**Hand-over after the visit: desktop laser engraver**

The customer sells to stamp makers, gift shops and school workshops. They want a bench-top CO2 laser engraver that also cuts thin wood, acrylic, leather and stamp rubber. They expect to take 1,500 a year.

**Work**
- It must cover a full A4 sheet (297 x 210 mm), in steps of 0.05 mm or finer.
- Flat stock is up to 5 mm thick and weighs up to 2 kg.
- Single stamp blanks up to 50 mm wide must be held quickly, with 5 to 30 N, so that soft rubber isn't dented.

**What it must take**
- Their stock laser tube: sealed glass, 40 W, water-cooled, 700 mm long, 50 mm across.
- Their pump: 2 to 5 L/min through hose of 8 mm bore.
- A 100 mm exhaust hose. Before the hose is fitted, the machine should move at least 50 m³/h.
- 230 V by a standard C14 lead, and USB-B.

**Room**
- At most 900 mm wide, 700 mm deep and 320 mm high when shut, with everything that sticks out.
- Many benches have a shelf 700 mm up, and the machine must open under it.
- Two people carry it: 30 kg at most.

**Use and safety**
- Indoors, 15 to 30 °C, about four hours a day, in smoke and dust.
- The lid opens with 20 N or less and stays open by itself.
- Class 1 in use, to IEC 60825-1. Firing stops before the lid's front edge has risen 10 mm, and whenever the water stops.
- An emergency stop within reach from the front.

**Price:** lower middle of the market. Cost matters a great deal, though not ahead of safety.

**Our means:** the usual for an equipment maker. We have turning, milling, sawing, sheet cutting, folding, pressing, welding and painting in house. Suppliers do castings, mouldings, extrusions, springs, plating, circuit boards and standard motion and electrical parts.

The designer's answer:

**A 700 mm tube in a 700 mm deep space**

The tube decides the cabinet. Laid front to back it would use the whole depth before I add a mirror or a hose. Under the bed it would lie where the beam lands after cutting through. So it lies across the rear, in a bay of its own, from x = 66 to 766 mm in a cabinet 800 mm wide.

That width is more than the gantry needs. The gantry takes the left 550 mm, and the rest becomes a closed electrical bay with the controls above it, on a cover that is screwed shut.

The tube is fixed, so either the work moves or the beam does. A moving bed would carry up to 2 kg of work that changes from job to job, and a sheet that only lies there would slide. I move the beam. Mirror 1 at the left rear turns it forward, mirror 2 rides on the left end of the X beam and turns it right, and mirror 3 in the head turns it down through the lens. All three centres and the tube's axis lie 170 mm above the table.

**Keeping the gantry square**

The rods, the Y drive and the bed share one folded frame of 2 mm steel, bolted to the cabinet floor. Two 12 mm hardened rods, 406 mm apart, carry the X beam on long ball bushes. With 10 N at the middle of one rod's 368 mm span, the sag is 10 × 368³ / (48 × 206,000 × 1,018) = 0.05 mm. Folded walls don't stand parallel enough for rods, so the rod plates sit on dowels, in holes reamed in one jig after folding.

A single Y belt at one side is cheaper. But a 10 N pull 200 mm off centre is 2 N m, which a 57 mm bush would have to take as a couple of 35 N. I drive both sides from one stepper through a 5 mm cross shaft. With 5 N on the far belt, the shaft's twist lets it lag by only about 0.014 mm.

The X beam is a 20 x 40 mm aluminium V-slot extrusion, so one bought section is both structure and rail. The carriage runs on four V wheels, two of them on eccentrics to take up play.

Both axes use NEMA 17 steppers and 20-tooth pulleys of 2 mm pitch, so one turn is 40 mm. At 3,200 microsteps a turn that is 0.0125 mm. The motor gives 0.26 N m at 1.3 A. At the 1 A I set, the belt pull is 0.20 / 0.00637 = 31 N at standstill, against the 10 N I allow for.

Travel is 320 mm between the beam's end plates. In Y it is 241 mm, between silicone sleeves on the rods.

**Two kinds of work, one focus**

The lens focuses 50.8 mm below itself. With its holder at the lowest setting, that is the face of the bed, which suits a blank clamped flush. Sheet lies on the bed, so the holder screws up by as much as 6 mm in an M18 x 1 thread, 1 mm a turn, and a thin nut locks it. A lifting bed would do the same with four guides instead of one thread.

Blanks are gripped in an opening in the bed. A jaw on two 6 mm rods is drawn forward by hand and springs back, pressing the blank against the rear edge. Each spring has 24 coils of 0.6 mm wire on a mean diameter of 7.9 mm, or 0.11 N/mm. The pair is squeezed by 36 mm with the jaw home and by 96 mm when it is 60 mm open, so the grip runs from 8 to 21 N. Pulled over one rod, the jaw wedges only above a friction of 60 / 232 = 0.26, because its bushes are 60 mm apart. Dry nylon on steel can exceed that, so the fingers pull at a slot in the middle.

**Smoke, water and high voltage**

A 120 mm fan on the rear wall draws through a flat duct behind the bed into a cone with a 99 mm male end. Air enters through the floor under the bed. An aluminium plate hangs 7 mm below that opening, so the beam can't reach the table. The path round the opening's edge is about 376 × 7 = 2,600 mm², or 5.3 m/s at 50 m³/h.

The tube bay has a steel floor with a lip towards the electrical bay and drain slots on the work side. Water passes the flow switch last, on its way out, so a hose lost ahead of it stops the firing. The supply fires only while the flow switch, both lid switches and the enable rocker are all closed.

**A lid that opens under a shelf**

The lid turns on a stud at the left and a spring bolt at the right, and comes off for service. It leans back at 125° on two rests, where its weight holds it. On the way, the handle passes 626 mm above the bench. A tension spring at the left pulls with about 80 N when the lid is shut, on a lever of 24 mm. That is 1.9 N m, or some 5 N less to lift at the handle. The window is 3 mm acrylic, which is opaque to this wavelength.

The open lid leans over the tube bay, so a hinged tube cover would swing into it. The cover hooks in with two tongues and draws off backward after one screw.

**Making 1,500 a year**

That number doesn't repay press tools for a cabinet or dies for cast brackets. Cabinet, lids and covers are 1 mm DC01 steel, laser cut, folded and powder coated, with one bend radius and relief at the corners. The tray, sides, bridge and partition are welded before coating. Gantry plates are 4 and 6 mm aluminium (6061, or 5052 for the head plate, which is bent), laser cut, drilled, tapped and anodised. The head, lens holder and rings are turned. The lens seat and its thread are cut in one chucking, and the head's mirror seat is milled at 45°. Tube, optics, supply, motors, belts, bushes, fans, switches and feet are bought.

Assembly runs from the inside out:
1. Weld and coat the cabinet.
2. Build the frame with its rods, motor and belts, and bolt it in.
3. Fit the duct, the bed with its clamp, and the X beam.
4. Fit the divider and the tube shelf, then mirror 1, the tube, the hoses and the exhaust fan.
5. Fit the supply and controller, the control cover, the tube cover and last the lid.
6. Test earthing before the first switching on and the interlocks before the first firing, then align the beam.

**Check against the brief**

- A4 area: met, 320 x 241 mm.
- Step of 0.05 mm: met by the sum, 0.0125 mm with drivers of 16 microsteps. These aren't in the model yet, and how closely the head follows such steps is to be tested.
- Stock of 5 mm: met, the focus rises 6 mm.
- Cutting thin wood, acrylic, leather and stamp rubber: not shown. Speed and depth must be tried on each, and also whether the head needs an air jet, which the model lacks.
- Work of 2 kg: met by the sum, still to be tested. The weakest place is the strip behind the opening. If it were 11 mm wide and ended short of the frame, a load set down right over one bar screw could put 17 N × 41 mm on about 3.5 mm³, or 200 MPa. DC01 may yield from 140 MPa, so the strip could stay bent. It is therefore 31 mm wide, and the last 10 mm lie on the frame: the extra 20 mm add 20 × 2² / 6 = 13 mm³, and the same load gives some 40 MPa.
- Blanks of 50 mm, 5 to 30 N: met by the sum for a blank in the middle, 60 mm and 8 to 21 N. Off the middle the jaw tilts and friction in its bushes takes part of the grip. Whether 5 N is left there must be worked out and measured.
- Tube, 230 V by C14 and 100 mm hose: met.
- USB-B: not yet met. The side wall has the opening, but the controller's circuit, with its socket and motor drivers, is still to be designed.
- Pump: 8 mm barbs fit; flow through the jacket is to be tested.
- Air of 50 m³/h: to be tested. I estimate 65 to 75 without a hose.
- Size: met. It is 802 mm wide over the side plug, 631 mm deep from the handle to the exhaust's male end, and about 287 mm high over the stop button.
- Shelf at 700 mm: met, 626 mm.
- Mass of 30 kg: about 27 kg, or 27.5 kg with the loose sheet, to be weighed.
- Lid: it stays open. The lift is about 6 N by estimate, to be tested.
- Firing stops within 10 mm of lid lift: I expect under 4 mm, or under 5 mm if only the rear one of the two switches works, to be tested.
- Firing stops without water: met by the circuit while the flow switch works, to be tested on each machine. Nothing notices a reed contact that sticks closed, so the monitoring relay described under Class 1 must also see it open before each start, with the pump still off.
- Emergency stop: met, on the front slope, 172 mm behind the front.
- Class 1: missed for now. With one lid switch, a single stuck contact would leave the laser armed with the lid open, so two stand in series. But nothing notices when one of them sticks, and a short between their two wires bypasses both. Given the brief's order of priorities, a monitoring relay that reads each switch by itself must go in before sale. It has to be worked out with the controller's circuit, above all what its contacts cut, because the laser supply also feeds the controller. The model doesn't have it. The head's red pointer also shines with the lid open. At 1 mW it would be Class 2, so it is a Class 1 module of at most 0.39 mW.
- Four hours a day in smoke, at 15 to 30 °C: to be tested.
- Price: not costed. Before release, a priced parts list must be set against a target agreed with the customer.

I accept some other weak spots. Folded sheet scatters by more than the 0.5 mm that the optics want. So the tube moves 3 mm up or down on its strap nuts, the mirror mounts shift the beam 3.5 mm either way, and every machine must be aligned by hand. Only motor current holds the axes, so they can be pushed when the power is off. Thin leather will dip into the 220 x 131 mm opening unless a board lies under it. So a loose steel sheet of 340 x 225 x 1 mm, about 0.6 kg, must come in the box, though it isn't in the model yet; 5 mm stock on it reaches 6 mm, just within the focus. Whether the fan still clears the smoke with the sheet in place is to be tested.

design.py (build123d, millimetres) builds the pieces and their assembly, and ends with product, the parts list, where each made piece names the folder of its shop programs. Its other words: bodies: what moves as one, the first standing still; joins: how the copies of a body hold; joints: a tree, each at 0 in the pose drawn; stops: copies that meet at the end of a range; couples: gears, screws, belts and cables; followers: pushed along until they touch; springs: their two ends; cables: drawn only; order: each copy with the way it comes from, and how far; show: about six seconds of the product at work; carries: the load of its use; yearly: how many are made in a year; spec: the ratings, loads, sizes and flows of such a product. Part 1 of 4:

FILE: design.py
"""Desktop CO2 laser engraver: folded steel cabinet, belt-driven XY gantry, 40 W tube."""
import re
from itertools import pairwise
from math import atan2, cos, degrees, pi, radians, sin, tan

from build123d import *


# Cabinet
WIDTH, DEPTH, BASE, TOP = 800, 500, 12, 262
SHOULDER, KNEE = 212, 200  # height at the front, and where the slope meets the top
T, THICK = 1, 2  # steel sheet of the panels and of the frame
FLOOR = BASE + T
RIM, RETURN = 30, 15
LEDGE_Z, LEDGE = 121, 14
REAR_Z = 150
BRIDGE_FRONT, BRIDGE_REAR = 340, 400
DIVIDER_X, SHELF_Z = 552, 119
SLANT = atan2(TOP - SHOULDER, KNEE)
SLOPE = Plane((0, 0, SHOULDER), (1, 0, 0), (0, -sin(SLANT), cos(SLANT)))
FEET, FOOT_SEAT = [(x, y) for x in (25, WIDTH - 25) for y in (25, DEPTH - 25)], 3.4
AIR_AT, AIR_INLET, BEAM_STOP = (229, 255), (78, 110), (104, 136)
SIDE_HOLE = (217, 159)
DIVIDER_SCREWS, GUARD_SCREWS = [(23, 112), (330, 226)], [(97, 126), (85, 62)]
PARTITION_X, PARTITION_Y, CORNER_HOLE = 587, 363, (15, 140)
SIGNAL_HOLE, ANODE_HOLE, DRAIN = (605, 150), (745, 212), (535, 425)  # two in the bulkhead, one in shelf and floor
LAMP, CABLE_SLOT, CABLE_HOLE = (258, 179), (72, 167), (80, 30)
SHELF_XS, SHELF_SCREW_Z = (70, 450, 730), (239, 138)  # at the bridge and at the rear wall
CLINCH_M3, CLINCH_M4, STUD_HOLE = 4.2, 5.4, 4  # holes for self-clinching parts

# Lids
GAP, LID_OPEN, COVER_OPEN = 1.5, 125, 130
LID_X, COVER_X, LUG_X = (RIM + GAP, 547), (550, WIDTH - RIM - GAP), (DIVIDER_X - T, 564)
LID_REAR = 337
OUTLINE = [(LID_REAR, TOP), (KNEE, TOP), (0, SHOULDER), (0, LEDGE_Z)]
PIVOT_Z, PIVOT_HOLE = TOP - 6, 5.3
# The pivots lie where an open cover leans on the bridge's rounded edge; the lid meets its rests before that.
PIVOT_Y = BRIDGE_FRONT + 2 * T - (6 + 2 * T - (6 - 2 * T) * cos(radians(COVER_OPEN))) / sin(radians(COVER_OPEN))
REAR_LOCK, TONGUE, TONGUE_Z = (WIDTH / 2, 162), (12, 7), TOP - 10.5  # the tube cover's screw and tongues
PIN_GRIP, BRACKET_X, BOLT_D = 4, (510, 540), 5
BOLT_X, BOLT_LENGTH, BOLT_HANDLE, BOLT_BEND, BOLT_THROW = 499, 55, 22, 7.5, 4.5
DOUBLER, DOUBLER_FRONT = 3, 75
# The lid's spring pulls with 18 N when open and 80 N when shut, and takes three quarters of the lid's fall
TAIL, TAIL_ANGLE, TAIL_STUD, SPRING_X, ANCHOR = 45, -32, (22, -21), 17.5, (110, 230)
LID_MID, COVER_MID = sum(LID_X) / 2, sum(COVER_X) / 2
WINDOW_AT, WINDOW = (LID_MID, 95.5), (400, 151)
WINDOW_SCREWS = [(LID_MID + 212 * i, WINDOW_AT[1] + 84.5 * j) for i in (-1, 0, 1) for j in (-1, 0, 1) if i or j]
HANDLE_Z, HANDLE_SPAN, HANDLE_RISE, HANDLE_D, HANDLE_R = 168, 96, 28, 6, 12
FITTING_XS, FITTING_SPAN = (LID_MID - 148, LID_MID + 148), 80
COVER_LOCK = (194, 253)
LID_SWITCHES, SWITCH_PITCH, LEVER_PIN = [(y, RETURN + 8.7) for y in (90, 128)], 9.5, (-8.6, 7.6, 3.2)  # from the front, and under the slope

# Controls: across the cabinet, and up the slope or along the top
STOP_AT, SELECTOR_AT = (704, 177), (609, 177)
OVERLAY_AT, OVERLAY, FILM = (661, 81.5), (118, 125), 0.5
ROCKERS = [(OVERLAY_AT[0] + 44 * i, 40) for i in (-1, 0, 1)]
BLUE_KEYS = [(619 + 18 * i, s) for s in (88, 71.5) for i in range(3)]
RED_KEYS, LED_AT, DISPLAY_AT = [(670.5, 124), (678, 88)], (678, 71.5), (636, 123.5)
THERMOMETERS = [(612.5, 293), (612.5, 235.5)]
VENT, VENT_PITCH = (715, 265.5), 50

# Electrical bay
KEYPAD_AT, KEYPAD, KEYPAD_PLUG = (649, 100), (90, 84), (36, 8)
CONTROLLER_AT, CONTROLLER, USB_Y = (746, 110), (100, 80), 0
PLUGS = {"supply": (-32, 34), "X motor": (-14, 34), "Y motor": (4, 34), "X home": (-30, -34), "Y home": (-14, -34), "pointer": (2, -34)}
PCB, PCB_INSET, STANDOFF = 1.6, 5, 8
SUPPLY_AT, SUPPLY, SUPPLY_HOLES = (690, 300), (145, 170, 80), (130, 186)
LOOM_XS, LOOM_Y, LOOM_Z, LOOM_POST = (650, 672), 320, 205, 15  # mains and low voltage; clips on cover and bulkhead
LOOM_D, LOOM_REACH, LOOM_BAND = 10, 13, 1.2
INLET_AT, FLOOR_STUDS = (710, 60), [(745 - 30 * k, 425) for k in range(3)]

# Gantry frame and Y axis
MID = 273
DECK_Z, DECK_HALF, DECK_Y = 90, 186, (22, 390)
FRAME_SCREWS = [(MID + i * 150, y) for i in (-1, 1) for y in (DECK_Y[0] - 11, DECK_Y[1] + 11)]
ROD_HALF, ROD_Z, ROD_D = 203, 111, 12
PLATE, THIN_PLATE = 6, 4  # aluminium
ROD_PLATE_HOLES, DOWELS, DOWEL_D = [(31, -47), (31, -73)], [(31, -35), (31, -85)], 4  # inboard of the rod and below it
SLEEVES = (50, 20)
BLOCK, BLOCK_Y, BLOCK_HOLES = (35, 57, 30), 278.5, (13.5, 23)
HANGER_HOLES, HANGER_LENGTH = [(-10, -11), (10, -11)], 36
SHAFT_Y, SHAFT_Z, IDLER_Y = 50, 64, 372
IDLER_BLOCK, TAKE_UP = (21, 12, 10), 3
JACK_HALF = DECK_HALF + IDLER_BLOCK[2] / 2
BELT_HALF, BELT_R, BELT_T = DECK_HALF + 14.5, 6.1, 1.4  # 2 mm pitch belt on 20 teeth
SHAFT_X, SHAFT_LENGTH, SHAFT_FLAT, COUPLING_X = 66, 343, 18, 399.5
CLAMP, CLAMP_PITCH, CLAMP_GROOVE = (21, 20, 4), 14, (6.5, 1)
MOTOR, MOTOR_LENGTH, MOTOR_PITCH = 42.3, 34, 31  # NEMA 17
SENSOR_PITCH, HOME = 24, 3  # a sensor trips so far before the stop
Y_RANGE = (DECK_Y[0] + SLEEVES[0] - BLOCK_Y + BLOCK[1] / 2, DECK_Y[1] - SLEEVES[1] - BLOCK_Y - BLOCK[1] / 2)
Y_SENSOR = (BLOCK_Y + Y_RANGE[1] + HANGER_LENGTH / 2 - HOME, SHAFT_Z + BELT_R - THICK / 2)

# X axis
BEAM_X, BEAM_Y, BEAM_Z = (88, 474), 281, 130  # ends, middle and underside
PORTS = (10, 30)  # heights of the screw ports and V slots in the 20 x 40 beam
PULLEY_X, IDLER_X, PULLEY_Z = 511, 64, 178
MOTOR_Y = BEAM_Y - 15.5
EDGE_ZS, FOOT_YS = (153, 186), (267, 297)  # screws into the edges of plates
BLOCK_SCREWS = {-1: [(-1, -1), (-1, 1), (1, -1)], 1: [(-1, -1), (-1, 1), (1, 1)]}
CARRIAGE_X, CARRIAGE, AXLES = 222, (66, 58), (20, 20.45)
WHEEL_Z, RACE = BEAM_Z + PORTS[1], 11
CARRIAGE_Z, HEAD_Z = PULLEY_Z + BELT_R, WHEEL_Z - RACE / 2  # tops of the two plates
SPACER = CARRIAGE_Z - THIN_PLATE - WHEEL_Z - RACE / 2
ECCENTRIC, FLAG = 0.5, 48
X_RANGE = (BEAM_X[0] + CARRIAGE[0] / 2 - CARRIAGE_X, BEAM_X[1] - CARRIAGE[0] / 2 - CARRIAGE_X)
X_SENSOR = (CARRIAGE_X + X_RANGE[0] - FLAG + HOME, HEAD_Z - THIN_PLATE / 2)
POINTER_BEND, POINTER_TILT, POINTER_REACH = 20, 36, 21

# Bed and clamp
BED_Z, BED_HALF, BED_Y = DECK_Z + THICK, 181, (24, 320)  # its rear edge lies on the frame
OPENING, OPENING_Y = 220, (158, 289)
BED_SCREWS = [(MID + i * 164, y) for i in (-1, 1) for y in (128, 272)]
BED_HOLES = [(MID + i * u, y) for i in (-1, 1) for u, y in ((164, 103), (164, 153), (164, 178), (153, 84))]
BAR_SINK, BED_SINK = (4, 6.8), (6.2, 9)  # ISO 10642 M3 and M4 heads lie flush, so that a sheet lies flat
BAR_HALF, BAR_SCREW, BAR_INSET, BAR_WIDTH, BAR_DEPTH = 126, 91, 6, 18, 20
GUIDE_HALF, GUIDE_Z, JAW, JAW_TRAVEL = 116, 77, 34, 60
JAW_GUIDE, JAW_HOLE, JAW_FLANGE, SPRING_POCKET = 62, 7.2, 0.6, 14

# Optics, water and exhaust
LASER_X, HEAD_Y, TUBE_Y, LASER_Z = 45, 230, 449, 170
FOCUS, FOCUS_RANGE = 50.8, 6  # as drawn the focus is level with the bed, for clamped work; it rises for sheet that lies on it
LENS_Z = BED_Z + FOCUS - LASER_Z  # from the head's mirror
MOUNT, MOUNT_SCREWS, MOUNT_FEET = 35, [(-13, 13), (-13, -13), (13, -13)], [(-9, 9), (9, 9)]
MIRROR_SEAT, MIRROR_WINDOW, MOUNT_GAP = 7, 16, 10
MIRROR_THREAD, HOLDER_THREAD, LENS_THREAD = 22, 18, 14  # all of 1 mm pitch
HEAD_D, HEAD_BORE, HEAD_SCREWS = 32, 10, [(0, -13), (0, 13)]
LENS, HOLDER_ENDS, FOCUS_NUT = (12, 2), (-9.3, HEAD_Z - BED_Z - FOCUS), 4  # the ends from the lens
TUBE_X, TUBE_LENGTH, TUBE_D, BARB_INSET = 66, 700, 50, 35
STRAP_XS, STRAP_R, STRAP_HALF, STRAP_W = (168, 664), 27.7, 36, 20
PILLAR = 40  # on its stud, two nuts set the tube's height by 3 either way
HOSE_XS, HOSE_Y, HOSE_Z, HOSE_TOP, HOSE_BEND = (143, 195), 417, 135, 228, 25
FLOW_X, FLOW_PITCH = 470, 32
FAN_LEAD, FAN_LEAD_X = (455, 40), MID + 117
DUCT_HALF, DUCT_Y, DUCT_SCREWS = 96, 322, [(MID - 40, 420), (MID + 40, 480)]
FAN_Z, FAN_PITCH, FAN_DEPTH, FAN_BORE, GUARD_PITCH, GUARD_BAR = 76, 105, 38, 115, 10, 1.5
SPIGOT_D, SPIGOT_LENGTH, SPIGOT_CONE = 99, 30, 30  # EN 1506 male end for a 100 mm hose

PITCH = {2: 0.4, 3: 0.5, 4: 0.7, 5: 0.8}
X, Y, Z = Vector(1, 0, 0), Vector(0, 1, 0), Vector(0, 0, 1)
UP, DOWN = (Align.CENTER, Align.CENTER, Align.MIN), (Align.CENTER, Align.CENTER, Align.MAX)
CUT = Mode.SUBTRACT


def at(origin, z=Z, x=None):
    """A place whose z axis points along z."""
    return Plane(origin=origin, x_dir=x, z_dir=z).location


def corners(centre, width, height):
    return [(centre[0] + i * width / 2, centre[1] + j * height / 2) for i in (-1, 1) for j in (-1, 1)]


def board_holes(centre, size):
    return corners(centre, size[0] - 2 * PCB_INSET, size[1] - 2 * PCB_INSET)


def folded(plane, path, length, t=T, radii=None):
    """Sheet that lies to the left of a path; the inside radius is one thickness."""
    face = [Vector(p) for p in path]
    left = [(b - a).normalized().rotate(Axis.Z, 90) for a, b in pairwise(face)]
    back = [p + (a + b) * t / (1 + a.dot(b)) for p, a, b in zip(face, left[:1] + left, left + left[-1:])]
    with BuildPart() as sheet:
        with BuildSketch(plane) as section:
            Polygon(*face, *back[::-1], align=None)
            for p, q, (a, b), r in zip(face[1:], back[1:], pairwise(left), radii or [t] * len(path)):
                inner, outer = (q, p) if a.cross(b).Z > 0 else (p, q)
                fillet(section.vertices().sort_by_distance(inner)[0], r)
                fillet(section.vertices().sort_by_distance(outer)[0], r + t)
        extrude(amount=length)
    return sheet.part


def edging(outline, section, ends=2.3, t=T):
    """A flange of this section along an outline in y and z, mitred where the outline bends."""
    points = [Vector(0, *p) for p in outline]
    ways = [(b - a).normalized() for a, b in pairwise(points)]
    short = [ends, *[2 * t * tan(radians(a.get_angle(b) / 2)) + 0.45 for a, b in pairwise(ways)], ends]
    with BuildPart() as flange:
        for (a, b), way, (start, end) in zip(pairwise(points), ways, pairwise(short)):
            add(folded(Plane(a + way * start, X, way), section, (b - a).length - start - end, t))
        for corner, (a, b) in zip(points[1:], pairwise(ways)):
            with Locations(at(corner, a + b, X)):
                Box(2 * WIDTH, 4 * RETURN, 0.6, mode=CUT)  # on cabinet and lids this hairline is welded shut
    return flange.part


def under_top(y, depth):
    """A point in y and z, so deep under the top or the slope."""
    return y, min(TOP - depth, SHOULDER + y * tan(SLANT) - depth / cos(SLANT))


def under_knee(depth):
    return under_top(KNEE + depth * tan(SLANT / 2), depth)


def left_edge(x, depth=RETURN):
    return [(x + 6, 0), (x, 0), (x, -depth)]


def right_edge(x, depth=RETURN):
    return [(x, -depth), (x, 0), (x - 6, 0)]


def turned(*outline):
    """A round piece from its half section of (radius, z)."""
    with BuildPart() as piece:
        with BuildSketch(Plane.XZ):
            Polygon(*outline, align=None)
        revolve(axis=Axis.Z)
    return piece.part


def tapped(d, depth):
    """A blind tapped hole, with the drill's run-on and point."""
    core, drilled = (d - PITCH[d]) / 2, depth + 3 * PITCH[d]
    return turned((0, 0), (d / 2, 0), (d / 2, -depth), (core, -depth), (core, -drilled), (0, -drilled - 0.6 * core))


def ring(outer, bore, length):
    return turned((bore / 2, 0), (outer / 2, 0), (outer / 2, length), (bore / 2, length))


# ---------------------------------------------------------------- cabinet
def drain_slots():
    with BuildSketch() as slots:
        with Locations(DRAIN), GridLocations(0, 10, 1, 3):
            SlotOverall(40, 5)
    return slots.sketch


def fan_opening(radius):
    """The exhaust fan's whole bore, behind thin bars that keep fingers out."""
    with BuildSketch() as opening:
        Circle(radius)
        with GridLocations(GUARD_PITCH, 0, 11, 1):
            Rectangle(GUARD_BAR, FAN_BORE, mode=CUT)
        with GridLocations(0, 36, 1, 2):
            Rectangle(10 * GUARD_PITCH, GUARD_BAR, mode=CUT)
    return opening.sketch


def make_tray():
    with BuildPart() as tray:
        add(folded(Plane.YZ.offset(T), [(0, SHOULDER), (0, BASE), (DEPTH, BASE), (DEPTH, TOP)], WIDTH - 2 * T))
        with Locations((WIDTH / 2, 0, LEDGE_Z - 3 * T), (WIDTH / 2, DEPTH, REAR_Z)):
            Box(WIDTH - 2 * RIM, 10, TOP, align=UP, mode=CUT)
        add(folded(Plane.YZ.offset(RIM + T), [(LEDGE, LEDGE_Z), (0, LEDGE_Z), (0, LEDGE_Z - 6)], WIDTH - 2 * (RIM + T)))
        with BuildSketch(Plane.XY.offset(BASE)):
            with Locations(AIR_AT):
                RectangleRounded(*AIR_INLET, 2)
            with Locations(*FEET, *corners(SUPPLY_AT, *SUPPLY_HOLES)):
                Circle(CLINCH_M4 / 2)
            with Locations(*board_holes(CONTROLLER_AT, CONTROLLER), *board_holes(AIR_AT, BEAM_STOP)):
                Circle(CLINCH_M3 / 2)
            with Locations(*FRAME_SCREWS):
                Circle(4.5 / 2)
            with Locations(*FLOOR_STUDS):
                Circle(STUD_HOLE / 2)
            add(drain_slots())
        extrude(amount=T, mode=CUT)
        with BuildSketch(Plane.XZ.offset(-DEPTH)):  # rear wall
            with Locations((MID, FAN_Z)):
                add(fan_opening(FAN_BORE / 2))
            with Locations((MID, SHELF_Z - 2 * T)):
                Rectangle(FAN_BORE, FAN_BORE, align=(Align.CENTER, Align.MIN), mode=CUT)  # the duct's roof is here
            with Locations((MID, SHAFT_Z)), GridLocations(2 * JACK_HALF, 0, 2, 1):
                Circle(8 / 2)  # for a key to the Y belts' jack screws
            with Locations((FAN_LEAD_X, FAN_LEAD[1])):
                Circle(12.2 / 2)  # M12 cable gland
            with Locations(*corners((MID, FAN_Z), FAN_PITCH, FAN_PITCH)[::2]):
                Circle(CLINCH_M4 / 2)
            with Locations(*corners((MID, FAN_Z), FAN_PITCH, FAN_PITCH)[1::2], *[(x, SHELF_SCREW_Z[1]) for x in SHELF_XS]):
                Circle(4.5 / 2)
            with Locations(*[(x, HOSE_Z) for x in HOSE_XS]):
                Circle(16 / 2)
            with Locations(INLET_AT):
                Rectangle(27.5, 32)  # IEC C14 inlet
        extrude(amount=T, mode=CUT)
    return tray.part


def side_wall():
    with BuildPart() as side:
        with BuildSketch(Plane.YZ) as web:
            Polygon((0, BASE), (DEPTH, BASE), (DEPTH, TOP - 2 * T), under_knee(2 * T), under_top(0, 2 * T), align=None)
            fillet(web.vertices().group_by(Axis.Y)[0], 2 * T)
        extrude(amount=T)
        add(edging([(DEPTH, TOP), (KNEE, TOP), (0, SHOULDER)], [(RIM, -RETURN), (RIM, 0), (0, 0), (0, -6)], ends=1.1))
        with Locations(at((RIM, PIVOT_Y, PIVOT_Z), X)):
            Hole(PIVOT_HOLE / 2, T)
    return side.part


def make_left_side():
    with BuildPart() as side:
        add(side_wall())
        with Locations(at((0, *SIDE_HOLE), X)):
            Hole(25 / 2, T)
        with BuildSketch(Plane.YZ.offset(RIM - T)):  # tabs for the lid switches
            with Locations(*[Location(under_top(*place), degrees(SLANT)) for place in LID_SWITCHES]):
                with Locations((0, 4)):
                    RectangleRounded(22, 18, 2)
                with GridLocations(SWITCH_PITCH, 0, 2, 1):
                    SlotCenterToCenter(3, 2.2, rotation=90, mode=CUT)  # the switch is set to the lid
        extrude(amount=T)
    return side.part


def make_right_side():
    with BuildPart() as side:
        add(side_wall().mirror(Plane.YZ.offset(WIDTH / 2)))
        with BuildSketch(Plane.YZ.offset(WIDTH)):
            with Locations((SUPPLY_AT[1], 80)), GridLocations(10, 0, 16, 1):
                SlotOverall(50, 3, rotation=90)
            with Locations((CONTROLLER_AT[1] + USB_Y, BASE + STANDOFF + PCB + 5.5)):
                RectangleRounded(18, 16, 2)  # USB-B plug
        extrude(amount=-T, mode=CUT)
    return side.part


def make_bridge():
    with BuildPart() as bridge:
        add(folded(Plane.YZ.offset(RIM), [(BRIDGE_REAR, TOP - 30), (BRIDGE_REAR, TOP), (BRIDGE_FRONT, TOP), (BRIDGE_FRONT, TOP - RETURN)], WIDTH - 2 * RIM))
        with Locations(*[at((x, BRIDGE_REAR, SHELF_SCREW_Z[0]), Y) for x in SHELF_XS]):
            Hole(CLINCH_M4 / 2, T)
        with Locations(*[(x, BRIDGE_REAR, TONGUE_Z) for x in (RIM, WIDTH - RIM)]):
            Box(4 * (GAP + T / 2), 4 * T, TONGUE[1] + 0.6, mode=CUT)  # for the tube cover's tongues
    return bridge.part


def make_lid_rest():
    """It stands on the bridge, behind a flange of the open lid."""
    seat = [(OPEN * Pos(0, PIVOT_Y - reach, TOP)).position for reach in (42, 30)]
    with BuildPart() as rest:
        with BuildSketch(Plane.YZ) as outline:
            Polygon((BRIDGE_FRONT + 8, TOP), (BRIDGE_REAR - 2 * T, TOP), *[(p.Y, p.Z) for p in seat], align=None)
            fillet(outline.vertices().sort_by(Axis.Y)[-1], 4)
        extrude(amount=DOUBLER)
    return rest.part


def make_partition():
    """It shuts the electrical bay behind the divider, and props the bridge."""
    path = [(DIVIDER_X, BRIDGE_FRONT + T), (DIVIDER_X, PARTITION_Y), (PARTITION_X, PARTITION_Y), (PARTITION_X, DEPTH - 2 * T)]
    with BuildPart() as partition:
        add(folded(Plane.XY.offset(FLOOR), path, TOP - T - FLOOR))
        with Locations((DIVIDER_X + T, 0, TOP - RETURN)):
            Box(10, 2 * DEPTH, TOP, align=(Align.MAX, Align.CENTER, Align.MAX), mode=CUT)
        with Locations((0, BRIDGE_REAR - 2 * T, SHELF_Z - 2 * T)):
            Box(WIDTH, DEPTH, TOP, align=Align.MIN, mode=CUT)
        with Locations((DIVIDER_X, BRIDGE_FRONT + T, TOP - T)):
            Box(10, 4, 4, mode=CUT)
        with Locations(at((PARTITION_X, *FAN_LEAD), X)):
            Hole(16 / 2, T)
    return partition.part


def make_bay_corner():
    """It shuts the tube bay under the left rim."""
    low = SHELF_Z - 2 * T
    with BuildPart() as corner:
        add(folded(Plane.YZ.offset(T), [(BRIDGE_REAR - T, TOP - 12), (BRIDGE_REAR - T, low), (DEPTH - T, low)], RIM - 2.5 * T))
        with Locations(at((CORNER_HOLE[0], BRIDGE_REAR, CORNER_HOLE[1]), Y)):
            Hole(16 / 2, T)
        with Locations(*CORNER_STUDS):
            Hole(STUD_HOLE / 2, T)
    return corner.part


def make_spring_anchor():
    return rod(6, RIM - 2 * T)


def make_lid_stud():
    """The lid's left pivot, welded across the rim; the lid slides off its plain end."""
    return rod(BOLT_D, LID_X[0] + DOUBLER + 2)

def make_switch_guard():
    """With the rim it makes a slot that takes the lid's flange, but no finger."""
    with BuildPart() as guard:
        with BuildSketch():
            RectangleRounded(28, 28, 3)
            with GridLocations(SWITCH_PITCH, 0, 2, 1):
                Circle(2.4 / 2, mode=CUT)
        extrude(amount=T)
    return guard.part


def make_switch_plate():  # the nut for both screws of the lid switch
    with BuildPart() as plate:
        with BuildSketch():
            RectangleRounded(SWITCH_PITCH + 8, 8, 2)
            with GridLocations(SWITCH_PITCH, 0, 2, 1):
                Circle(2 / 2, mode=CUT)
        extrude(amount=-THICK)
    return plate.part

def make_beam_stop():
    """It hangs under the air inlet and keeps the beam off the table; aluminium spreads the heat into the entering air."""
    with BuildPart() as plate:
        with BuildSketch():
            RectangleRounded(*BEAM_STOP, 4)
            with Locations(*board_holes((0, 0), BEAM_STOP)):
                Circle(3.4 / 2, mode=CUT)
        extrude(amount=-THICK)
    return plate.part


def make_pivot_lug():
    front, low = BRIDGE_FRONT - 24, TOP - RETURN + T
    with BuildPart() as lug:
        add(folded(Plane.XZ.offset(-BRIDGE_FRONT), [(LUG_X[1], low), (LUG_X[1], TOP), (LUG_X[0], TOP), (LUG_X[0], low)], BRIDGE_FRONT - front))
        with BuildSketch(Plane.YZ.offset(LUG_X[0])):
            Polygon((front, low), (front + 4, 215), (BRIDGE_FRONT + 10, 215), (BRIDGE_FRONT, low - 4), (BRIDGE_FRONT, low), align=None)
            with Locations(DIVIDER_SCREWS[1]):
                Circle(4.5 / 2, mode=CUT)
        extrude(amount=T)
        with Locations(*[at((x, PIVOT_Y, PIVOT_Z), X) for x in LUG_X]):
            Hole(PIVOT_HOLE / 2, T)
    return lug.part


def make_divider_tab():
    with BuildPart() as tab:
        with BuildSketch(Plane.YZ.offset(DIVIDER_X - T)):
            Polygon((T, FLOOR + 2), (LEDGE + 4, FLOOR + 2), (LEDGE + 4, 100), (29, 105), (29, LEDGE_Z - T), (2 * T, LEDGE_Z - T), (T, LEDGE_Z - 2 * T), align=None)
            with Locations(DIVIDER_SCREWS[0]):
                Circle(4.5 / 2, mode=CUT)
        extrude(amount=T)
    return tab.part


def make_divider():
    front, rear, low = LEDGE + 2, PARTITION_Y - GAP, TOP - RETURN - T
    with BuildPart() as divider:
        with BuildSketch(Plane.YZ.offset(DIVIDER_X)):
            Polygon((front, FLOOR + 4), (rear, FLOOR + 4), (rear, low), (310, low), (310, TOP - 2.5), (KNEE, TOP - 2.5), (front, SHOULDER + 1), align=None)
            with Locations(LAMP):
                Circle(66 / 2, mode=CUT)
            with Locations(CABLE_SLOT):
                SlotOverall(31, 20, rotation=90, mode=CUT)
            with Locations(CABLE_HOLE):
                Circle(16 / 2, mode=CUT)
            with Locations(*DIVIDER_SCREWS):
                Circle(CLINCH_M4 / 2, mode=CUT)
            with Locations(COVER_LOCK, *GUARD_SCREWS):
                Circle(CLINCH_M3 / 2, mode=CUT)
        extrude(amount=T)
        with Locations(DIVIDER_STUD):
            Hole(STUD_HOLE / 2, T)
        add(folded(Plane.XZ.offset(-rear), [(DIVIDER_X, FLOOR + 6), (DIVIDER_X, FLOOR), (DIVIDER_X + RETURN, FLOOR)], rear - 2 * front))  # foot
    return divider.part


def make_slot_guard():
    """It stands behind the divider's slot, so that no finger reaches the switches."""
    with BuildPart() as guard:
        with BuildSketch(Plane.YZ.offset(DIVIDER_X + STANDOFF)) as outline:
            Polygon((78, 54), (106, 54), (106, 196), (48, 196), (48, 136), align=None)
            fillet(outline.vertices(), 3)
            with Locations(*GUARD_SCREWS):
                Circle(3.4 / 2, mode=CUT)
        extrude(amount=THICK)
    return guard.part


def make_shelf():
    """Bulkhead and floor of the tube bay. A lip shuts its end over the electrical bay, and a leak drains on the work side."""
    low, wall, end = SHELF_Z - T, DEPTH - T, WIDTH - RIM - T
    with BuildPart() as shelf:
        add(folded(Plane.YZ.offset(RIM + T), [(BRIDGE_REAR, TOP - 17), (BRIDGE_REAR, low), (wall, low), (wall, REAR_Z)], end - RIM - 3 * T))
        add(folded(Plane.XZ.offset(2.3 - wall), [(end - 6, low), (end, low), (end, low + 10)], wall - BRIDGE_REAR - 4.6))  # its corners are welded shut
        with BuildSketch(Plane.XZ.offset(-BRIDGE_REAR)):
            with Locations((LASER_X, LASER_Z)):
                Circle(11 / 2)  # passes the beam but no finger
            with Locations((308, 153)):
                RectangleRounded(30, 8, 1)
            with Locations(*[(x, SHELF_SCREW_Z[0]) for x in SHELF_XS]):
                Circle(4.5 / 2)
            with Locations(SIGNAL_HOLE, ANODE_HOLE):
                Circle(16 / 2)
            with Locations(*[(p.position.X, LOOM_Z) for p in LOOM_CLIPS[:2]]):
                Circle(CLINCH_M4 / 2)
        extrude(amount=-T, mode=CUT)
        with BuildSketch(Plane.XY.offset(low)):
            add(drain_slots())
            with Locations(*[(p.position.X, p.position.Y) for p in MOUNT_1_FEET + FLOW_SCREWS]):
                Circle(CLINCH_M4 / 2)
            with Locations(*STRAP_POSTS, *DUCT_SCREWS):
                Circle(4.5 / 2)
        extrude(amount=T, mode=CUT)
        with Locations(SHELF_STUD):
            Hole(STUD_HOLE / 2, T)
        with Locations(at((REAR_LOCK[0], wall, REAR_LOCK[1] - 4), -Y, X)):  # the tube cover is screwed to this tab
            Box(24, 24, T, align=UP)
        with BuildSketch(Plane.XZ.offset(-wall)):
            with Locations(REAR_LOCK):
                Circle(CLINCH_M3 / 2)
            with Locations(*corners((MID, FAN_Z), FAN_PITCH, FAN_PITCH)[1::2], *[(x, SHELF_SCREW_Z[1]) for x in SHELF_XS]):
                Circle(CLINCH_M4 / 2)
            with Locations(*[(x, HOSE_Z) for x in HOSE_XS]):
                Circle(22 / 2)
        extrude(amount=T, mode=CUT)
    return shelf.part


def make_duct():
    top, rear = SHELF_Z - T, DEPTH - 2 * T
    with BuildPart() as duct:
        add(folded(Plane.XZ.offset(-rear), [(MID + DUCT_HALF, FLOOR), (MID + DUCT_HALF, top), (MID - DUCT_HALF, top), (MID - DUCT_HALF, FLOOR)], rear - DUCT_Y))
        with BuildSketch(Plane.YZ):  # it straddles the frame's rear edge
            Polygon((0, 0), (DECK_Y[1] + 20, 0), (DECK_Y[1] + 20, FLOOR + 4), (DECK_Y[1] + 1, FLOOR + 8), (DECK_Y[1] + 1, DECK_Z), (0, DECK_Z), align=None)
        extrude(amount=WIDTH, mode=CUT)
        with Locations(*[(x, y, top) for x, y in DUCT_SCREWS]):
            Hole(CLINCH_M4 / 2, T)
    return duct.part


def make_fan_plate():
    with BuildPart() as plate:
        with BuildSketch():
            RectangleRounded(120, 120, 6)
            add(fan_opening(FAN_BORE / 2 - 0.5), mode=CUT)
            with GridLocations(FAN_PITCH, FAN_PITCH, 2, 2):
                Circle(4.5 / 2, mode=CUT)
        extrude(amount=T)
    return plate.part


def spigot_inside():
    """From the rolled-in end that leads the hose on, to the fan's full bore."""
    r = SPIGOT_D / 2 - T
    return [(r - 3, 0), (r - 2, 0), (r, 2), (r, SPIGOT_LENGTH), (FAN_BORE / 2, SPIGOT_LENGTH + SPIGOT_CONE - 3), (FAN_BORE / 2, SPIGOT_LENGTH + SPIGOT_CONE)]


def make_spigot():
    with BuildPart() as spigot:
        with BuildSketch(Plane.XZ):
            with BuildLine():
                Polyline(*spigot_inside())
                offset(amount=T, side=Side.RIGHT)
            make_face()
        revolve(axis=Axis.Z)
    return spigot.part


# ---------------------------------------------------------------- lids
def lid_shell(left, right):
    """Rear flange, top, slope, lip and the lip's return, with the right flange and the handle's holes."""
    with BuildPart() as shell:
        add(folded(Plane.YZ.offset(left + 2 * T), [(LID_REAR, TOP - RETURN), *OUTLINE, (RETURN, LEDGE_Z)], right - left - 4 * T))
        add(edging(OUTLINE, right_edge(right)))
        with Locations(*[at(((left + right + i * HANDLE_SPAN) / 2, 0, HANDLE_Z), Y) for i in (-1, 1)]):
            Hole(3.4 / 2, T)
    return shell.part


def make_lid():
    with BuildPart() as lid:
        add(lid_shell(*LID_X))
        add(edging(OUTLINE, left_edge(LID_X[0])))
        with BuildSketch(SLOPE):
            with Locations(WINDOW_AT):
                RectangleRounded(*WINDOW, 12)
            with Locations(*WINDOW_SCREWS):
                Circle(4.5 / 2)
        extrude(amount=-T, mode=CUT)
        with Locations(*[at((x + i * FITTING_SPAN / 2, 0, HANDLE_Z), Y) for x in FITTING_XS for i in (-1, 1)]):
            Hole(3.4 / 2, T)
        with Locations(*[at((x, PIVOT_Y, PIVOT_Z), X) for x in LID_X]):
            Hole(PIVOT_HOLE / 2, T)
    return lid.part


def make_stiffener():
    """With the lid's skin it makes a tube, so that the spring at one side doesn't twist the lid."""
    front, rear, inset = KNEE + 1, KNEE + 35, T + DOUBLER
    return folded(Plane.YZ.offset(LID_X[0] + inset), [(front, TOP - T), (front, TOP - 9), (rear, TOP - 9), (rear, TOP - T)], LID_X[1] - LID_X[0] - 2 * inset)


def doubler_outline():
    rear = PIVOT_Y - 7
    with BuildSketch() as outline:
        Polygon(under_top(rear, 2 * T), under_knee(2 * T), under_top(DOUBLER_FRONT, 2 * T), under_top(DOUBLER_FRONT, RETURN), under_knee(RETURN), under_top(rear, RETURN), align=None)
    return outline.sketch


def make_lid_doubler():
    with BuildPart() as doubler:
        with BuildSketch(Plane.YZ.offset(LID_X[1] - T)):
            add(doubler_outline())
        extrude(amount=-DOUBLER)
    return doubler.part


def make_lid_arm():
    """The left flange's doubler. It bears on the stud, and its tail reaches under the bridge for the spring."""
    y, z = TAIL * cos(radians(TAIL_ANGLE)), TAIL * sin(radians(TAIL_ANGLE))
    with BuildPart() as arm:
        with BuildSketch(Plane.YZ.offset(LID_X[0] + T)):
            add(doubler_outline())
            with Locations((PIVOT_Y, PIVOT_Z)):
                Polygon((-22, -9), (-4, -21), (y, z - 7), (y, z + 7), (5.5, -11), (5.5, 4), (-7, 4), align=None)
            with Locations((PIVOT_Y + y, PIVOT_Z + z)):
                Circle(7)
                Circle(4.5 / 2, mode=CUT)
        extrude(amount=DOUBLER)
        with Locations(LID_STUD):
            Hole(STUD_HOLE / 2, DOUBLER)
        with Locations(at((LID_X[0], PIVOT_Y, PIVOT_Z), X)):
            Hole(PIVOT_HOLE / 2)
    return arm.part


def make_spring_post():
    groove = LID_X[0] + T - SPRING_X
    with BuildPart() as post:
        add(turned((0, 0), (5, 0), (5, groove - 1.2), (3.5, groove - 1.2), (3.5, groove + 1.2), (5, groove + 1.2), (5, groove + 3), (4.5, groove + 3.5), (0, groove + 3.5)))
        with Locations(FLIP):
            add(tapped(4, 8), mode=CUT)
    return post.part


def make_lid_spring():  # drawn without its hooks
    return ring(14, 10.4, (SPRING_ENDS[1] - SPRING_ENDS[0]).length)


def make_handle_backing():
    with BuildPart() as strip:
        with BuildSketch():
            RectangleRounded(HANDLE_SPAN + 30, 24, 3)
            with GridLocations(HANDLE_SPAN, 0, 2, 1):
                Circle(3.4 / 2, mode=CUT)
        extrude(amount=-THICK)
    return strip.part


def make_bolt_bracket():
    left, right = BRACKET_X
    with BuildPart() as bracket:
        add(folded(Plane.XY.offset(TOP - 13), [(left, PIVOT_Y + 5), (left, PIVOT_Y - 12), (right, PIVOT_Y - 12), (right, PIVOT_Y + 5)], 13 - T))
        with Locations(*[at((x, PIVOT_Y, PIVOT_Z), X) for x in BRACKET_X]):
            Hole(PIVOT_HOLE / 2, T)
    return bracket.part


def make_pivot_pin():  # grooved for a DIN 6799 clip
    near, far = PIN_GRIP, PIN_GRIP + 0.75
    return turned((0, -2), (3.5, -2), (4, -1.5), (4, 0), (2.5, 0), (2.5, near), (2, near), (2, far), (2.5, far), (2.5, far + 1.75), (2, far + 2.25), (0, far + 2.25))


def make_spring_bolt():
    """Drawn back by its handle, it frees the lid, once the lid's spring is unhooked and its earth lead is unscrewed."""
    with BuildPart() as bolt:
        with BuildLine(Plane.XZ):
            FilletPolyline((0, -BOLT_HANDLE), (0, 0), (BOLT_LENGTH, 0), radius=BOLT_BEND)
        with BuildSketch(Plane.XY.offset(-BOLT_HANDLE)):
            Circle(BOLT_D / 2)
        sweep()
        chamfer(bolt.faces().filter_by(GeomType.PLANE).edges(), 0.5)
    return bolt.part


def make_bolt_spring():
    return ring(7, 5.8, BOLT_SEATS[1] - BOLT_SEATS[0])


def make_window():
    with BuildPart() as pane:
        with BuildSketch():
            with Locations(WINDOW_AT):
                RectangleRounded(WINDOW[0] + 42, WINDOW[1] + 33, 3)
            with Locations(*WINDOW_SCREWS):
                Circle(5 / 2, mode=CUT)
        extrude(amount=3)
    return pane.part


def make_handle():
    half = HANDLE_SPAN / 2
    with BuildPart() as handle:
        with BuildLine(Plane.XZ):
            FilletPolyline((-half, 0), (-half, HANDLE_RISE), (half, HANDLE_RISE), (half, 0), radius=HANDLE_R)
        with BuildSketch(), Locations((-half, 0)):
            Circle(HANDLE_D / 2)
        sweep()
        with Locations(at((-half, 0, 0), -Z), at((half, 0, 0), -Z)):
            add(tapped(3, 7), mode=CUT)
    return handle.part


def make_lip_fitting():
    """A bright bar with four lugs."""
    with BuildPart() as fitting:
        with BuildSketch(Plane.XZ):
            Rectangle(FITTING_SPAN + 10, 5, align=(Align.CENTER, Align.MIN))
            with Locations((0, 5)), GridLocations(FITTING_SPAN / 3, 0, 4, 1):
                Circle(4.5)
        extrude(amount=PLATE / 2, both=True)
        with Locations(*[at((i * FITTING_SPAN / 2, 0, 0), -Z) for i in (-1, 1)]):
            add(tapped(3, 6), mode=CUT)
    return fitting.part


def panel_cutouts(rocker=19.2):
    with BuildSketch() as cutouts:
        with Locations(*ROCKERS):
            Rectangle(22, rocker)
        with Locations(*BLUE_KEYS, *RED_KEYS):
            Circle(12 / 2)
        with Locations(LED_AT):
            Circle(5.4 / 2)
        with Locations(DISPLAY_AT):
            Rectangle(38.6, 20)
    return cutouts.sketch


def make_control_cover():
    notch_x, notch_y = LUG_X[1] + GAP, BRIDGE_FRONT - 27
    with BuildPart() as cover:
        add(lid_shell(*COVER_X))
        with Locations((notch_x + 2 * T, notch_y, TOP)):
            Box(40, 40, 40, align=(Align.MAX, Align.MIN, Align.CENTER), mode=CUT)
        add(edging([(notch_y, TOP), *OUTLINE[1:]], left_edge(COVER_X[0])))
        add(edging([(LID_REAR, TOP), (notch_y + 2, TOP)], left_edge(notch_x)))
        with BuildSketch(SLOPE):
            add(panel_cutouts())
            with Locations(STOP_AT, SELECTOR_AT):
                Circle(22.3 / 2)  # IEC 60947-5-1 panel hole, with its notch
                Rectangle(3.2, 12.95, align=(Align.CENTER, Align.MIN))
            with Locations(*board_holes(KEYPAD_AT, KEYPAD)):
                Circle(CLINCH_M3 / 2)
        extrude(amount=-T, mode=CUT)
        with BuildSketch(Plane.XY.offset(TOP)):
            with Locations(*THERMOMETERS):
                Rectangle(45.5, 26)
            with Locations(VENT):
                Circle(50 / 2)
                with GridLocations(VENT_PITCH, VENT_PITCH, 2, 2):
                    Circle(4.5 / 2)
        extrude(amount=-T, mode=CUT)
        with Locations(*[at((x, PIVOT_Y, PIVOT_Z), X) for x in (notch_x, COVER_X[1])]):
            Hole(PIVOT_HOLE / 2, T)
        with Locations(at((COVER_X[0], *COVER_LOCK), X)):
            Hole(3.4 / 2, T)
        with Locations(COVER_STUD):
            Hole(STUD_HOLE / 2, T)
    return cover.part


def make_overlay():
    with BuildPart() as overlay:
        with BuildSketch():
            with Locations(OVERLAY_AT):
                RectangleRounded(*OVERLAY, 9)
            add(panel_cutouts(20.4), mode=CUT)
        extrude(amount=FILM)
    return overlay.part


def make_tube_cover():
    """Two tongues hook into the bridge and one screw holds it. It draws off backward by its lip, also under the open lid."""
    left, right, front = RIM + GAP, WIDTH - RIM - GAP, BRIDGE_REAR + 2
    top, low = [(DEPTH, TOP), (front, TOP)], REAR_Z + T
    with BuildPart() as cover:
        add(folded(Plane.YZ.offset(left + 2 * T), [(DEPTH + LEDGE, low + T), (DEPTH, low + T), *top], right - left - 4 * T))
        for section in left_edge(left), right_edge(right):
            add(edging([(DEPTH, low + 3 * T), *top], section, ends=0))
        with BuildSketch(Plane.YZ.offset(left), Plane.YZ.offset(right - T)) as tongue:
            with Locations((front, TONGUE_Z)):
                Rectangle(*TONGUE, align=(Align.MAX, Align.CENTER))
            chamfer(tongue.vertices().group_by(Axis.X)[0], 2)
        extrude(amount=T)
        with Locations(at((REAR_LOCK[0], DEPTH, REAR_LOCK[1]), Y)):
            Hole(3.4 / 2, T)
        with Locations(TUBE_COVER_STUD):
            Hole(STUD_HOLE / 2, T)
    return cover.part


def circuit_board(size):
    with BuildPart() as board:
        with BuildSketch():
            Rectangle(*size)
            with Locations(*board_holes((0, 0), size)):
                Circle(3.2 / 2, mode=CUT)
        extrude(amount=PCB)
    return board.part


def make_keypad_board():
    return circuit_board(KEYPAD)


def make_controller_board():
    return circuit_board(CONTROLLER)


# ---------------------------------------------------------------- frame and Y axis
def make_frame():
    (front, rear), foot = DECK_Y, FLOOR + THICK
    left, right = MID - DECK_HALF, MID + DECK_HALF
    with BuildPart() as frame:
        add(folded(Plane.YZ.offset(left + 2 * THICK), [(rear + 18, foot), (rear, foot), (rear, DECK_Z), (front, DECK_Z), (front, foot), (front - 18, foot)],
                   2 * (DECK_HALF - 2 * THICK), THICK))
        for section in left_edge(left, 50), right_edge(right, 50):
            add(edging([(rear, DECK_Z), (front, DECK_Z)], section, 4.5, THICK))
        with BuildSketch(Plane.XY.offset(DECK_Z)):
            with Locations((MID, 201)):
                RectangleRounded(2 * BAR_HALF + 12, 218, 4)
            with Locations((MID, OPENING_Y[1] - THICK - JAW_TRAVEL - 10)), GridLocations(2 * BAR_HALF + 16, 0, 2, 1):
                Rectangle(24, 20, mode=CUT)  # stops for the jaw
            with Locations(*BED_SCREWS):
                Circle(CLINCH_M4 / 2)
            with Locations(*BED_HOLES):
                Circle(5 / 2)
            with Locations((MID, 378)):
                SlotOverall(320, 2.5)
            with Locations((MID, 364)), GridLocations(320, 0, 2, 1):
                SlotOverall(16, 2.5, rotation=90)
        extrude(amount=-THICK, mode=CUT)
        with BuildSketch(Plane.YZ.offset(right)):
            with Locations((SHAFT_Y, SHAFT_Z)):
                add(motor_face())
            with Locations((IDLER_Y, SHAFT_Z)):
                SlotCenterToCenter(2 * TAKE_UP, 5.5)  # guides the idler's block
        extrude(amount=-THICK, mode=CUT)
        with BuildSketch(Plane.YZ.offset(left)):
            with Locations((SHAFT_Y, SHAFT_Z)):
                Circle(9 / 2)
            with Locations((IDLER_Y, SHAFT_Z)):
                SlotCenterToCenter(2 * TAKE_UP, 5.5)
            with Locations(Y_SENSOR), GridLocations(0, SENSOR_PITCH, 1, 2):
                Circle(CLINCH_M3 / 2)
        extrude(amount=THICK, mode=CUT)
        with Locations(*[(x, y, FLOOR) for x, y in FRAME_SCREWS],
                       *[at((MID + i * (ROD_HALF - u), y, ROD_Z + v), Y) for i in (-1, 1) for y in DECK_Y for u, v in ROD_PLATE_HOLES]):
            Hole(CLINCH_M4 / 2, THICK)
        with Locations(*[at((MID + i * (ROD_HALF - u), y, ROD_Z + v), Y) for i in (-1, 1) for y in DECK_Y for u, v in DOWELS]):
            Hole((DOWEL_D + 0.02) / 2, THICK)  # reamed in one jig after folding, so that the rods lie parallel
        with Locations(FRAME_STUD):
            Hole(STUD_HOLE / 2, THICK)
    return frame.part


def motor_face():
    """NEMA 17: the pilot and four M3 screws."""
    with BuildSketch() as face:
        Circle(22.4 / 2)
        with GridLocations(MOTOR_PITCH, MOTOR_PITCH, 2, 2):
            Circle(3.4 / 2)
    return face.sketch


def make_rod_plate():
    with BuildPart() as plate:
        with BuildSketch() as outline:
            Polygon((-14, 10), (-14, -20), (22, -92), (41, -92), (41, -28), (14, -20), (14, 10), align=None)
            fillet(outline.vertices(), 2)
            Circle(ROD_D / 2, mode=CUT)
            with Locations(*ROD_PLATE_HOLES, (ROD_HALF - JACK_HALF, SHAFT_Z - ROD_Z)):
                Circle(4.5 / 2, mode=CUT)
            with Locations(*DOWELS):
                Circle((DOWEL_D - 0.02) / 2, mode=CUT)
        extrude(amount=PLATE / 2, both=True)
        with Locations(at((-14, 0, 0), -X)):
            Hole(3 / 2, 14)
    return plate.part

def make_idler_block():
    """It carries a Y idler's axle, whose lock nut is left just free to slide on the frame. A jack screw draws it back."""
    rear = DECK_Y[1] - TAKE_UP - IDLER_Y
    with BuildPart() as block:
        with Locations((rear, 0, 0)):
            Box(*IDLER_BLOCK, align=(Align.MAX, Align.CENTER, Align.MIN))
        Hole(5 / 2)
        with Locations(at((rear, 0, IDLER_BLOCK[2] / 2), X)):
            add(tapped(4, 8.5), mode=CUT)
    return block.part


def make_front_sleeve():
    return ring(16, ROD_D - 1, SLEEVES[0])


def make_rear_sleeve():
    return ring(16, ROD_D - 1, SLEEVES[1])

def make_bush_block():
    with BuildPart() as block:
        Box(*BLOCK)
        with Locations(at((0, 0, 0), Y)):
            Hole(21 / 2)  # 12 x 21 x 57 linear ball bush
        with Locations((0, 0, BLOCK[2] / 2)), GridLocations(2 * BLOCK_HOLES[0], 2 * BLOCK_HOLES[1], 2, 2):
            add(tapped(4, 7.5), mode=CUT)
        with Locations(*[at((BLOCK[0] / 2, y, z), X) for y, z in HANGER_HOLES]):
            add(tapped(4, 7.5), mode=CUT)
        with Locations(at((BLOCK[0] / 2, 0, 0), X)):
            Hole(4 / 2, 12)
    return block.part


def make_belt_hanger():
    seat, belt = SHAFT_Z + BELT_R - ROD_Z, BELT_HALF - ROD_HALF
    with BuildPart() as hanger:
        add(folded(Plane.XZ.offset(-HANGER_LENGTH / 2), [(BLOCK[0] / 2, -5), (BLOCK[0] / 2, seat), (belt - CLAMP[0] / 2, seat)], HANGER_LENGTH, THICK))
        with Locations(*[at((BLOCK[0] / 2, y, z), X) for y, z in HANGER_HOLES]):
            Hole(4.5 / 2, THICK)
        with Locations((belt, 0, seat)), GridLocations(CLAMP_PITCH, 0, 2, 1):
            Hole(3.4 / 2, THICK)
    return hanger.part


def make_belt_clamp():
    with BuildPart() as clamp:
        Box(*CLAMP, align=UP)
        Box(CLAMP_GROOVE[0], CLAMP[1], CLAMP_GROOVE[1], align=UP, mode=CUT)  # it crushes five teeth of each end of the belt
        with GridLocations(CLAMP_PITCH, 0, 2, 1):
            Hole(3.4 / 2)
    return clamp.part


def make_cross_shaft():
    with BuildPart() as shaft:
        with Locations(at((0, 0, 0), X)):
            Cylinder(5 / 2, SHAFT_LENGTH, align=UP)
        with Locations((0, 0, -2), (SHAFT_LENGTH, 0, -2)):
            Box(2 * SHAFT_FLAT, 5, 1, align=DOWN, mode=CUT)  # flats for the set screws
    return shaft.part


def make_coupling():
    with BuildPart() as coupling:
        add(turned((2.5, 0), (6.5, 0), (7, 0.5), (7, 19.5), (6.5, 20), (2.5, 20)))
        with Locations(at((7, 0, 5), X), at((7, 0, 15), X)):
            Hole(3 / 2, 7)
    return coupling.part


# ---------------------------------------------------------------- X axis
def beam_section():
    """20 x 40 V-slot profile, about its middle."""
    half = [(-4.7, 0), (-3.2, 1.5), (-3.2, 1.8), (-5.5, 1.8), (-5.5, 3.4), (-2.8, 6.1)]
    with BuildSketch() as slot:
        Polygon(*half, *[(-u, v) for u, v in half[::-1]], align=None)
    with BuildSketch() as section:
        Rectangle(20, 40)
        with Locations(Location((0, -20)), Location((0, 20), 180), *[Location((i * 10, v - 20), i * 90) for i in (-1, 1) for v in PORTS]):
            add(slot.sketch, mode=CUT)
        side = [(2.8, -6.1), (6.2, -2.7), (8.2, -2.7), (8.2, 2.7), (6.2, 2.7), (2.8, 6.1)]
        Polygon(*side, *[(-u, -v) for u, v in side], align=None, mode=CUT)
        with Locations(*[(0, v - 20) for v in PORTS]):
            Circle(4.2 / 2, mode=CUT)
    return section.sketch


def make_beam():
    length = BEAM_X[1] - BEAM_X[0]
    with BuildPart() as beam:
        with BuildSketch(Plane.YZ):
            add(beam_section())
        extrude(amount=length)
        with Locations(*[at((x, 0, v - 20), way) for x, way in ((0, -X), (length, X)) for v in PORTS]):
            Hole(5 / 2, 12)
    return beam.part


def make_end_plate():
    with BuildPart() as plate:
        with BuildSketch(Plane.YZ) as outline:
            with Locations((BEAM_Y + 1, BEAM_Z)):
                Rectangle(44, 64, align=(Align.CENTER, Align.MIN))
            fillet(outline.vertices().group_by(Axis.Y)[-1], 3)
            with Locations((BEAM_Y, PULLEY_Z)):
                RectangleRounded(9, 19, 2, mode=CUT)  # the belt passes here
            with Locations(*[(BEAM_Y, BEAM_Z + v) for v in PORTS]):
                Circle(5.5 / 2, mode=CUT)
            with Locations((MOTOR_Y + PLATE / 2, PULLEY_Z)):
                Circle(3.2 / 2, mode=CUT)  # for the X belt's jack screw
        extrude(amount=PLATE)
        with Locations(*[at((x, MOTOR_Y + PLATE / 2, z), way) for x, way in ((0, -X), (PLATE, X)) for z in EDGE_ZS]):
            CounterSinkHole(3.4 / 2, 6.8 / 2, PLATE, 90)  # from both faces: one plate serves both ends
        with Locations(*[at((PLATE / 2, y, BEAM_Z), -Z) for y in FOOT_YS]):
            add(tapped(3, 7), mode=CUT)
    return plate.part


def saddle(outline, side, taps=()):
    """The plate between a bush block and the beam's end plate."""
    with BuildPart() as plate:
        with BuildSketch(Plane.XY.offset(BEAM_Z)) as sketch:
            Polygon(*outline, align=None)
            fillet(sketch.vertices(), 2)
            with Locations(*SADDLE_SCREWS[side]):
                Circle(4.5 / 2, mode=CUT)
        extrude(amount=-THIN_PLATE)
        with Locations(*[at((END_XS[side] + PLATE / 2, y, BEAM_Z - THIN_PLATE), -Z) for y in FOOT_YS]):
            CounterSinkHole(3.4 / 2, 6.8 / 2, THIN_PLATE, 90)
        for place in taps:
            with Locations(place.position):
                Hole(4 / 2)
    return plate.part


def make_left_saddle():
    return saddle([(19, HEAD_Y), (LASER_X, HEAD_Y - 26), (72, HEAD_Y - 2), (92, 246), (92, 308), (49, 308), (49, 256)], -1, MOUNT_2_FEET)


def make_right_saddle():
    return saddle([(456, 249), (496, 249), (496, 308), (456, 308)], 1)


def make_motor_plate():
    edge = BEAM_X[1] + PLATE
    with BuildPart() as plate:
        with BuildSketch(Plane.XZ.offset(-MOTOR_Y)) as outline:
            Polygon((edge, 147), (PULLEY_X + 22, 155), (PULLEY_X + 22, 200), (edge, 200), align=None)
            fillet(outline.vertices().group_by(Axis.X)[-1], 3)
            with Locations((PULLEY_X, PULLEY_Z)):
                add(motor_face(), mode=CUT)
        extrude(amount=-PLATE)
        with Locations(*[at((edge, MOTOR_Y + PLATE / 2, z), -X) for z in EDGE_ZS]):
            add(tapped(3, 7), mode=CUT)
    return plate.part


def make_idler_plate():
    edge = BEAM_X[0] - PLATE
    with BuildPart() as plate:
        with BuildSketch(Plane.XZ.offset(-MOTOR_Y)) as outline:
            Polygon((edge, 135), (edge, 191), (IDLER_X - 11, 187), (IDLER_X - 11, 168), (edge - 13, 135), align=None)
            with Locations((IDLER_X, PULLEY_Z)):
                SlotCenterToCenter(5, 5.5, mode=CUT)  # sets the belt's tension
            with Locations(X_SENSOR), GridLocations(0, SENSOR_PITCH, 1, 2):
                Circle(3 / 2, mode=CUT)
        extrude(amount=-PLATE)
        with Locations(*[at((edge, MOTOR_Y + PLATE / 2, z), X) for z in EDGE_ZS]):
            add(tapped(3, 7), mode=CUT)
        with Locations(at((edge, MOTOR_Y + PLATE / 2, PULLEY_Z), X)):
            Cylinder(3 / 2, edge - IDLER_X, align=DOWN, mode=CUT)  # a jack screw pushes the axle along its slot
    return plate.part


def make_carriage_plate():
    with BuildPart() as plate:
        with BuildSketch():
            RectangleRounded(*CARRIAGE, 3)
            with Locations(*[(i * AXLES[0], -AXLES[1]) for i in (-1, 1)]):
                Circle(5.1 / 2, mode=CUT)
            with Locations(*[(i * AXLES[0] + ECCENTRIC, AXLES[1]) for i in (-1, 1)]):
                Circle(7.1 / 2, mode=CUT)
            with GridLocations(0, CLAMP_PITCH, 1, 2):
                Circle(3 / 2, mode=CUT)  # tapped for the belt's clamp
        extrude(amount=-THIN_PLATE)
    return plate.part


def make_wheel_spacer():
    return ring(10, 5.1, SPACER)


def make_eccentric():
    """Turned by a spanner, it sets a rear wheel against the beam."""
    with BuildPart() as spacer:
        with BuildSketch():
            RegularPolygon(10 / 2, 6, major_radius=False)
        extrude(amount=-SPACER)
        Cylinder(7 / 2, 3.5, align=UP)
        with Locations((-ECCENTRIC, 0, 0)):
            Hole(5.1 / 2)
    return spacer.part


def make_head_plate():
    """About the laser head's axis; the bent tab aims the pointer at the focus."""
    axle, tab = BEAM_Y - AXLES[1] - HEAD_Y, POINTER_REACH + 10
    tip = (POINTER_BEND + tab * cos(radians(POINTER_TILT)), -tab * sin(radians(POINTER_TILT)))
    with BuildPart() as plate:
        with BuildSketch() as outline:
            Polygon((-16, -20), (16, -20), (16, 12), (28, axle - 8), (28, axle + 8), (-28, axle + 8), (-28, axle - 1.5), (-FLAG, axle - 1.5), (-FLAG, axle - 8),
                    (-28, axle - 8), (-16, 8), align=None)  # the finger is the home sensor's flag
            fillet(outline.vertices(), 1)
        extrude(amount=-THIN_PLATE)
        add(folded(Plane.XZ.offset(-10), [tip, (POINTER_BEND, 0), (10, 0)], 20, THIN_PLATE, [1.5 * THIN_PLATE]))
        Hole(HOLDER_THREAD / 2)
        with Locations(*[at((x, y, -THIN_PLATE), -Z) for x, y in HEAD_SCREWS]):
            CounterSinkHole(3.4 / 2, 6.8 / 2, THIN_PLATE, 90)  # the two cones fix the head's aim
        with Locations(*[(i * AXLES[0], axle) for i in (-1, 1)]):
            Hole(5.1 / 2)
        with Locations(POINTER):
            Hole(10.2 / 2, THIN_PLATE)
    return plate.part


def mirror_pocket():
    """Seat for a 20 mm mirror at z = 0, with the thread for its ring."""
    r = MIRROR_THREAD / 2
    return turned((0, 0), (r - 0.5, 0), (r - 0.5, -2), (r, -2), (r, -MIRROR_SEAT), (0, -MIRROR_SEAT))


def head_blank():
    """About the middle of the mirror; the lens holder rises into its foot."""
    seat, r, bore, room = HEAD_Z - LASER_Z, HEAD_D / 2, HEAD_BORE / 2, HOLDER_THREAD / 2 + 0.25
    return turned((room, seat), (r, seat), (r, 18), (0, 18), (0, 3), (bore, 0), (bore, seat + FOCUS_RANGE), (room, seat + FOCUS_RANGE))
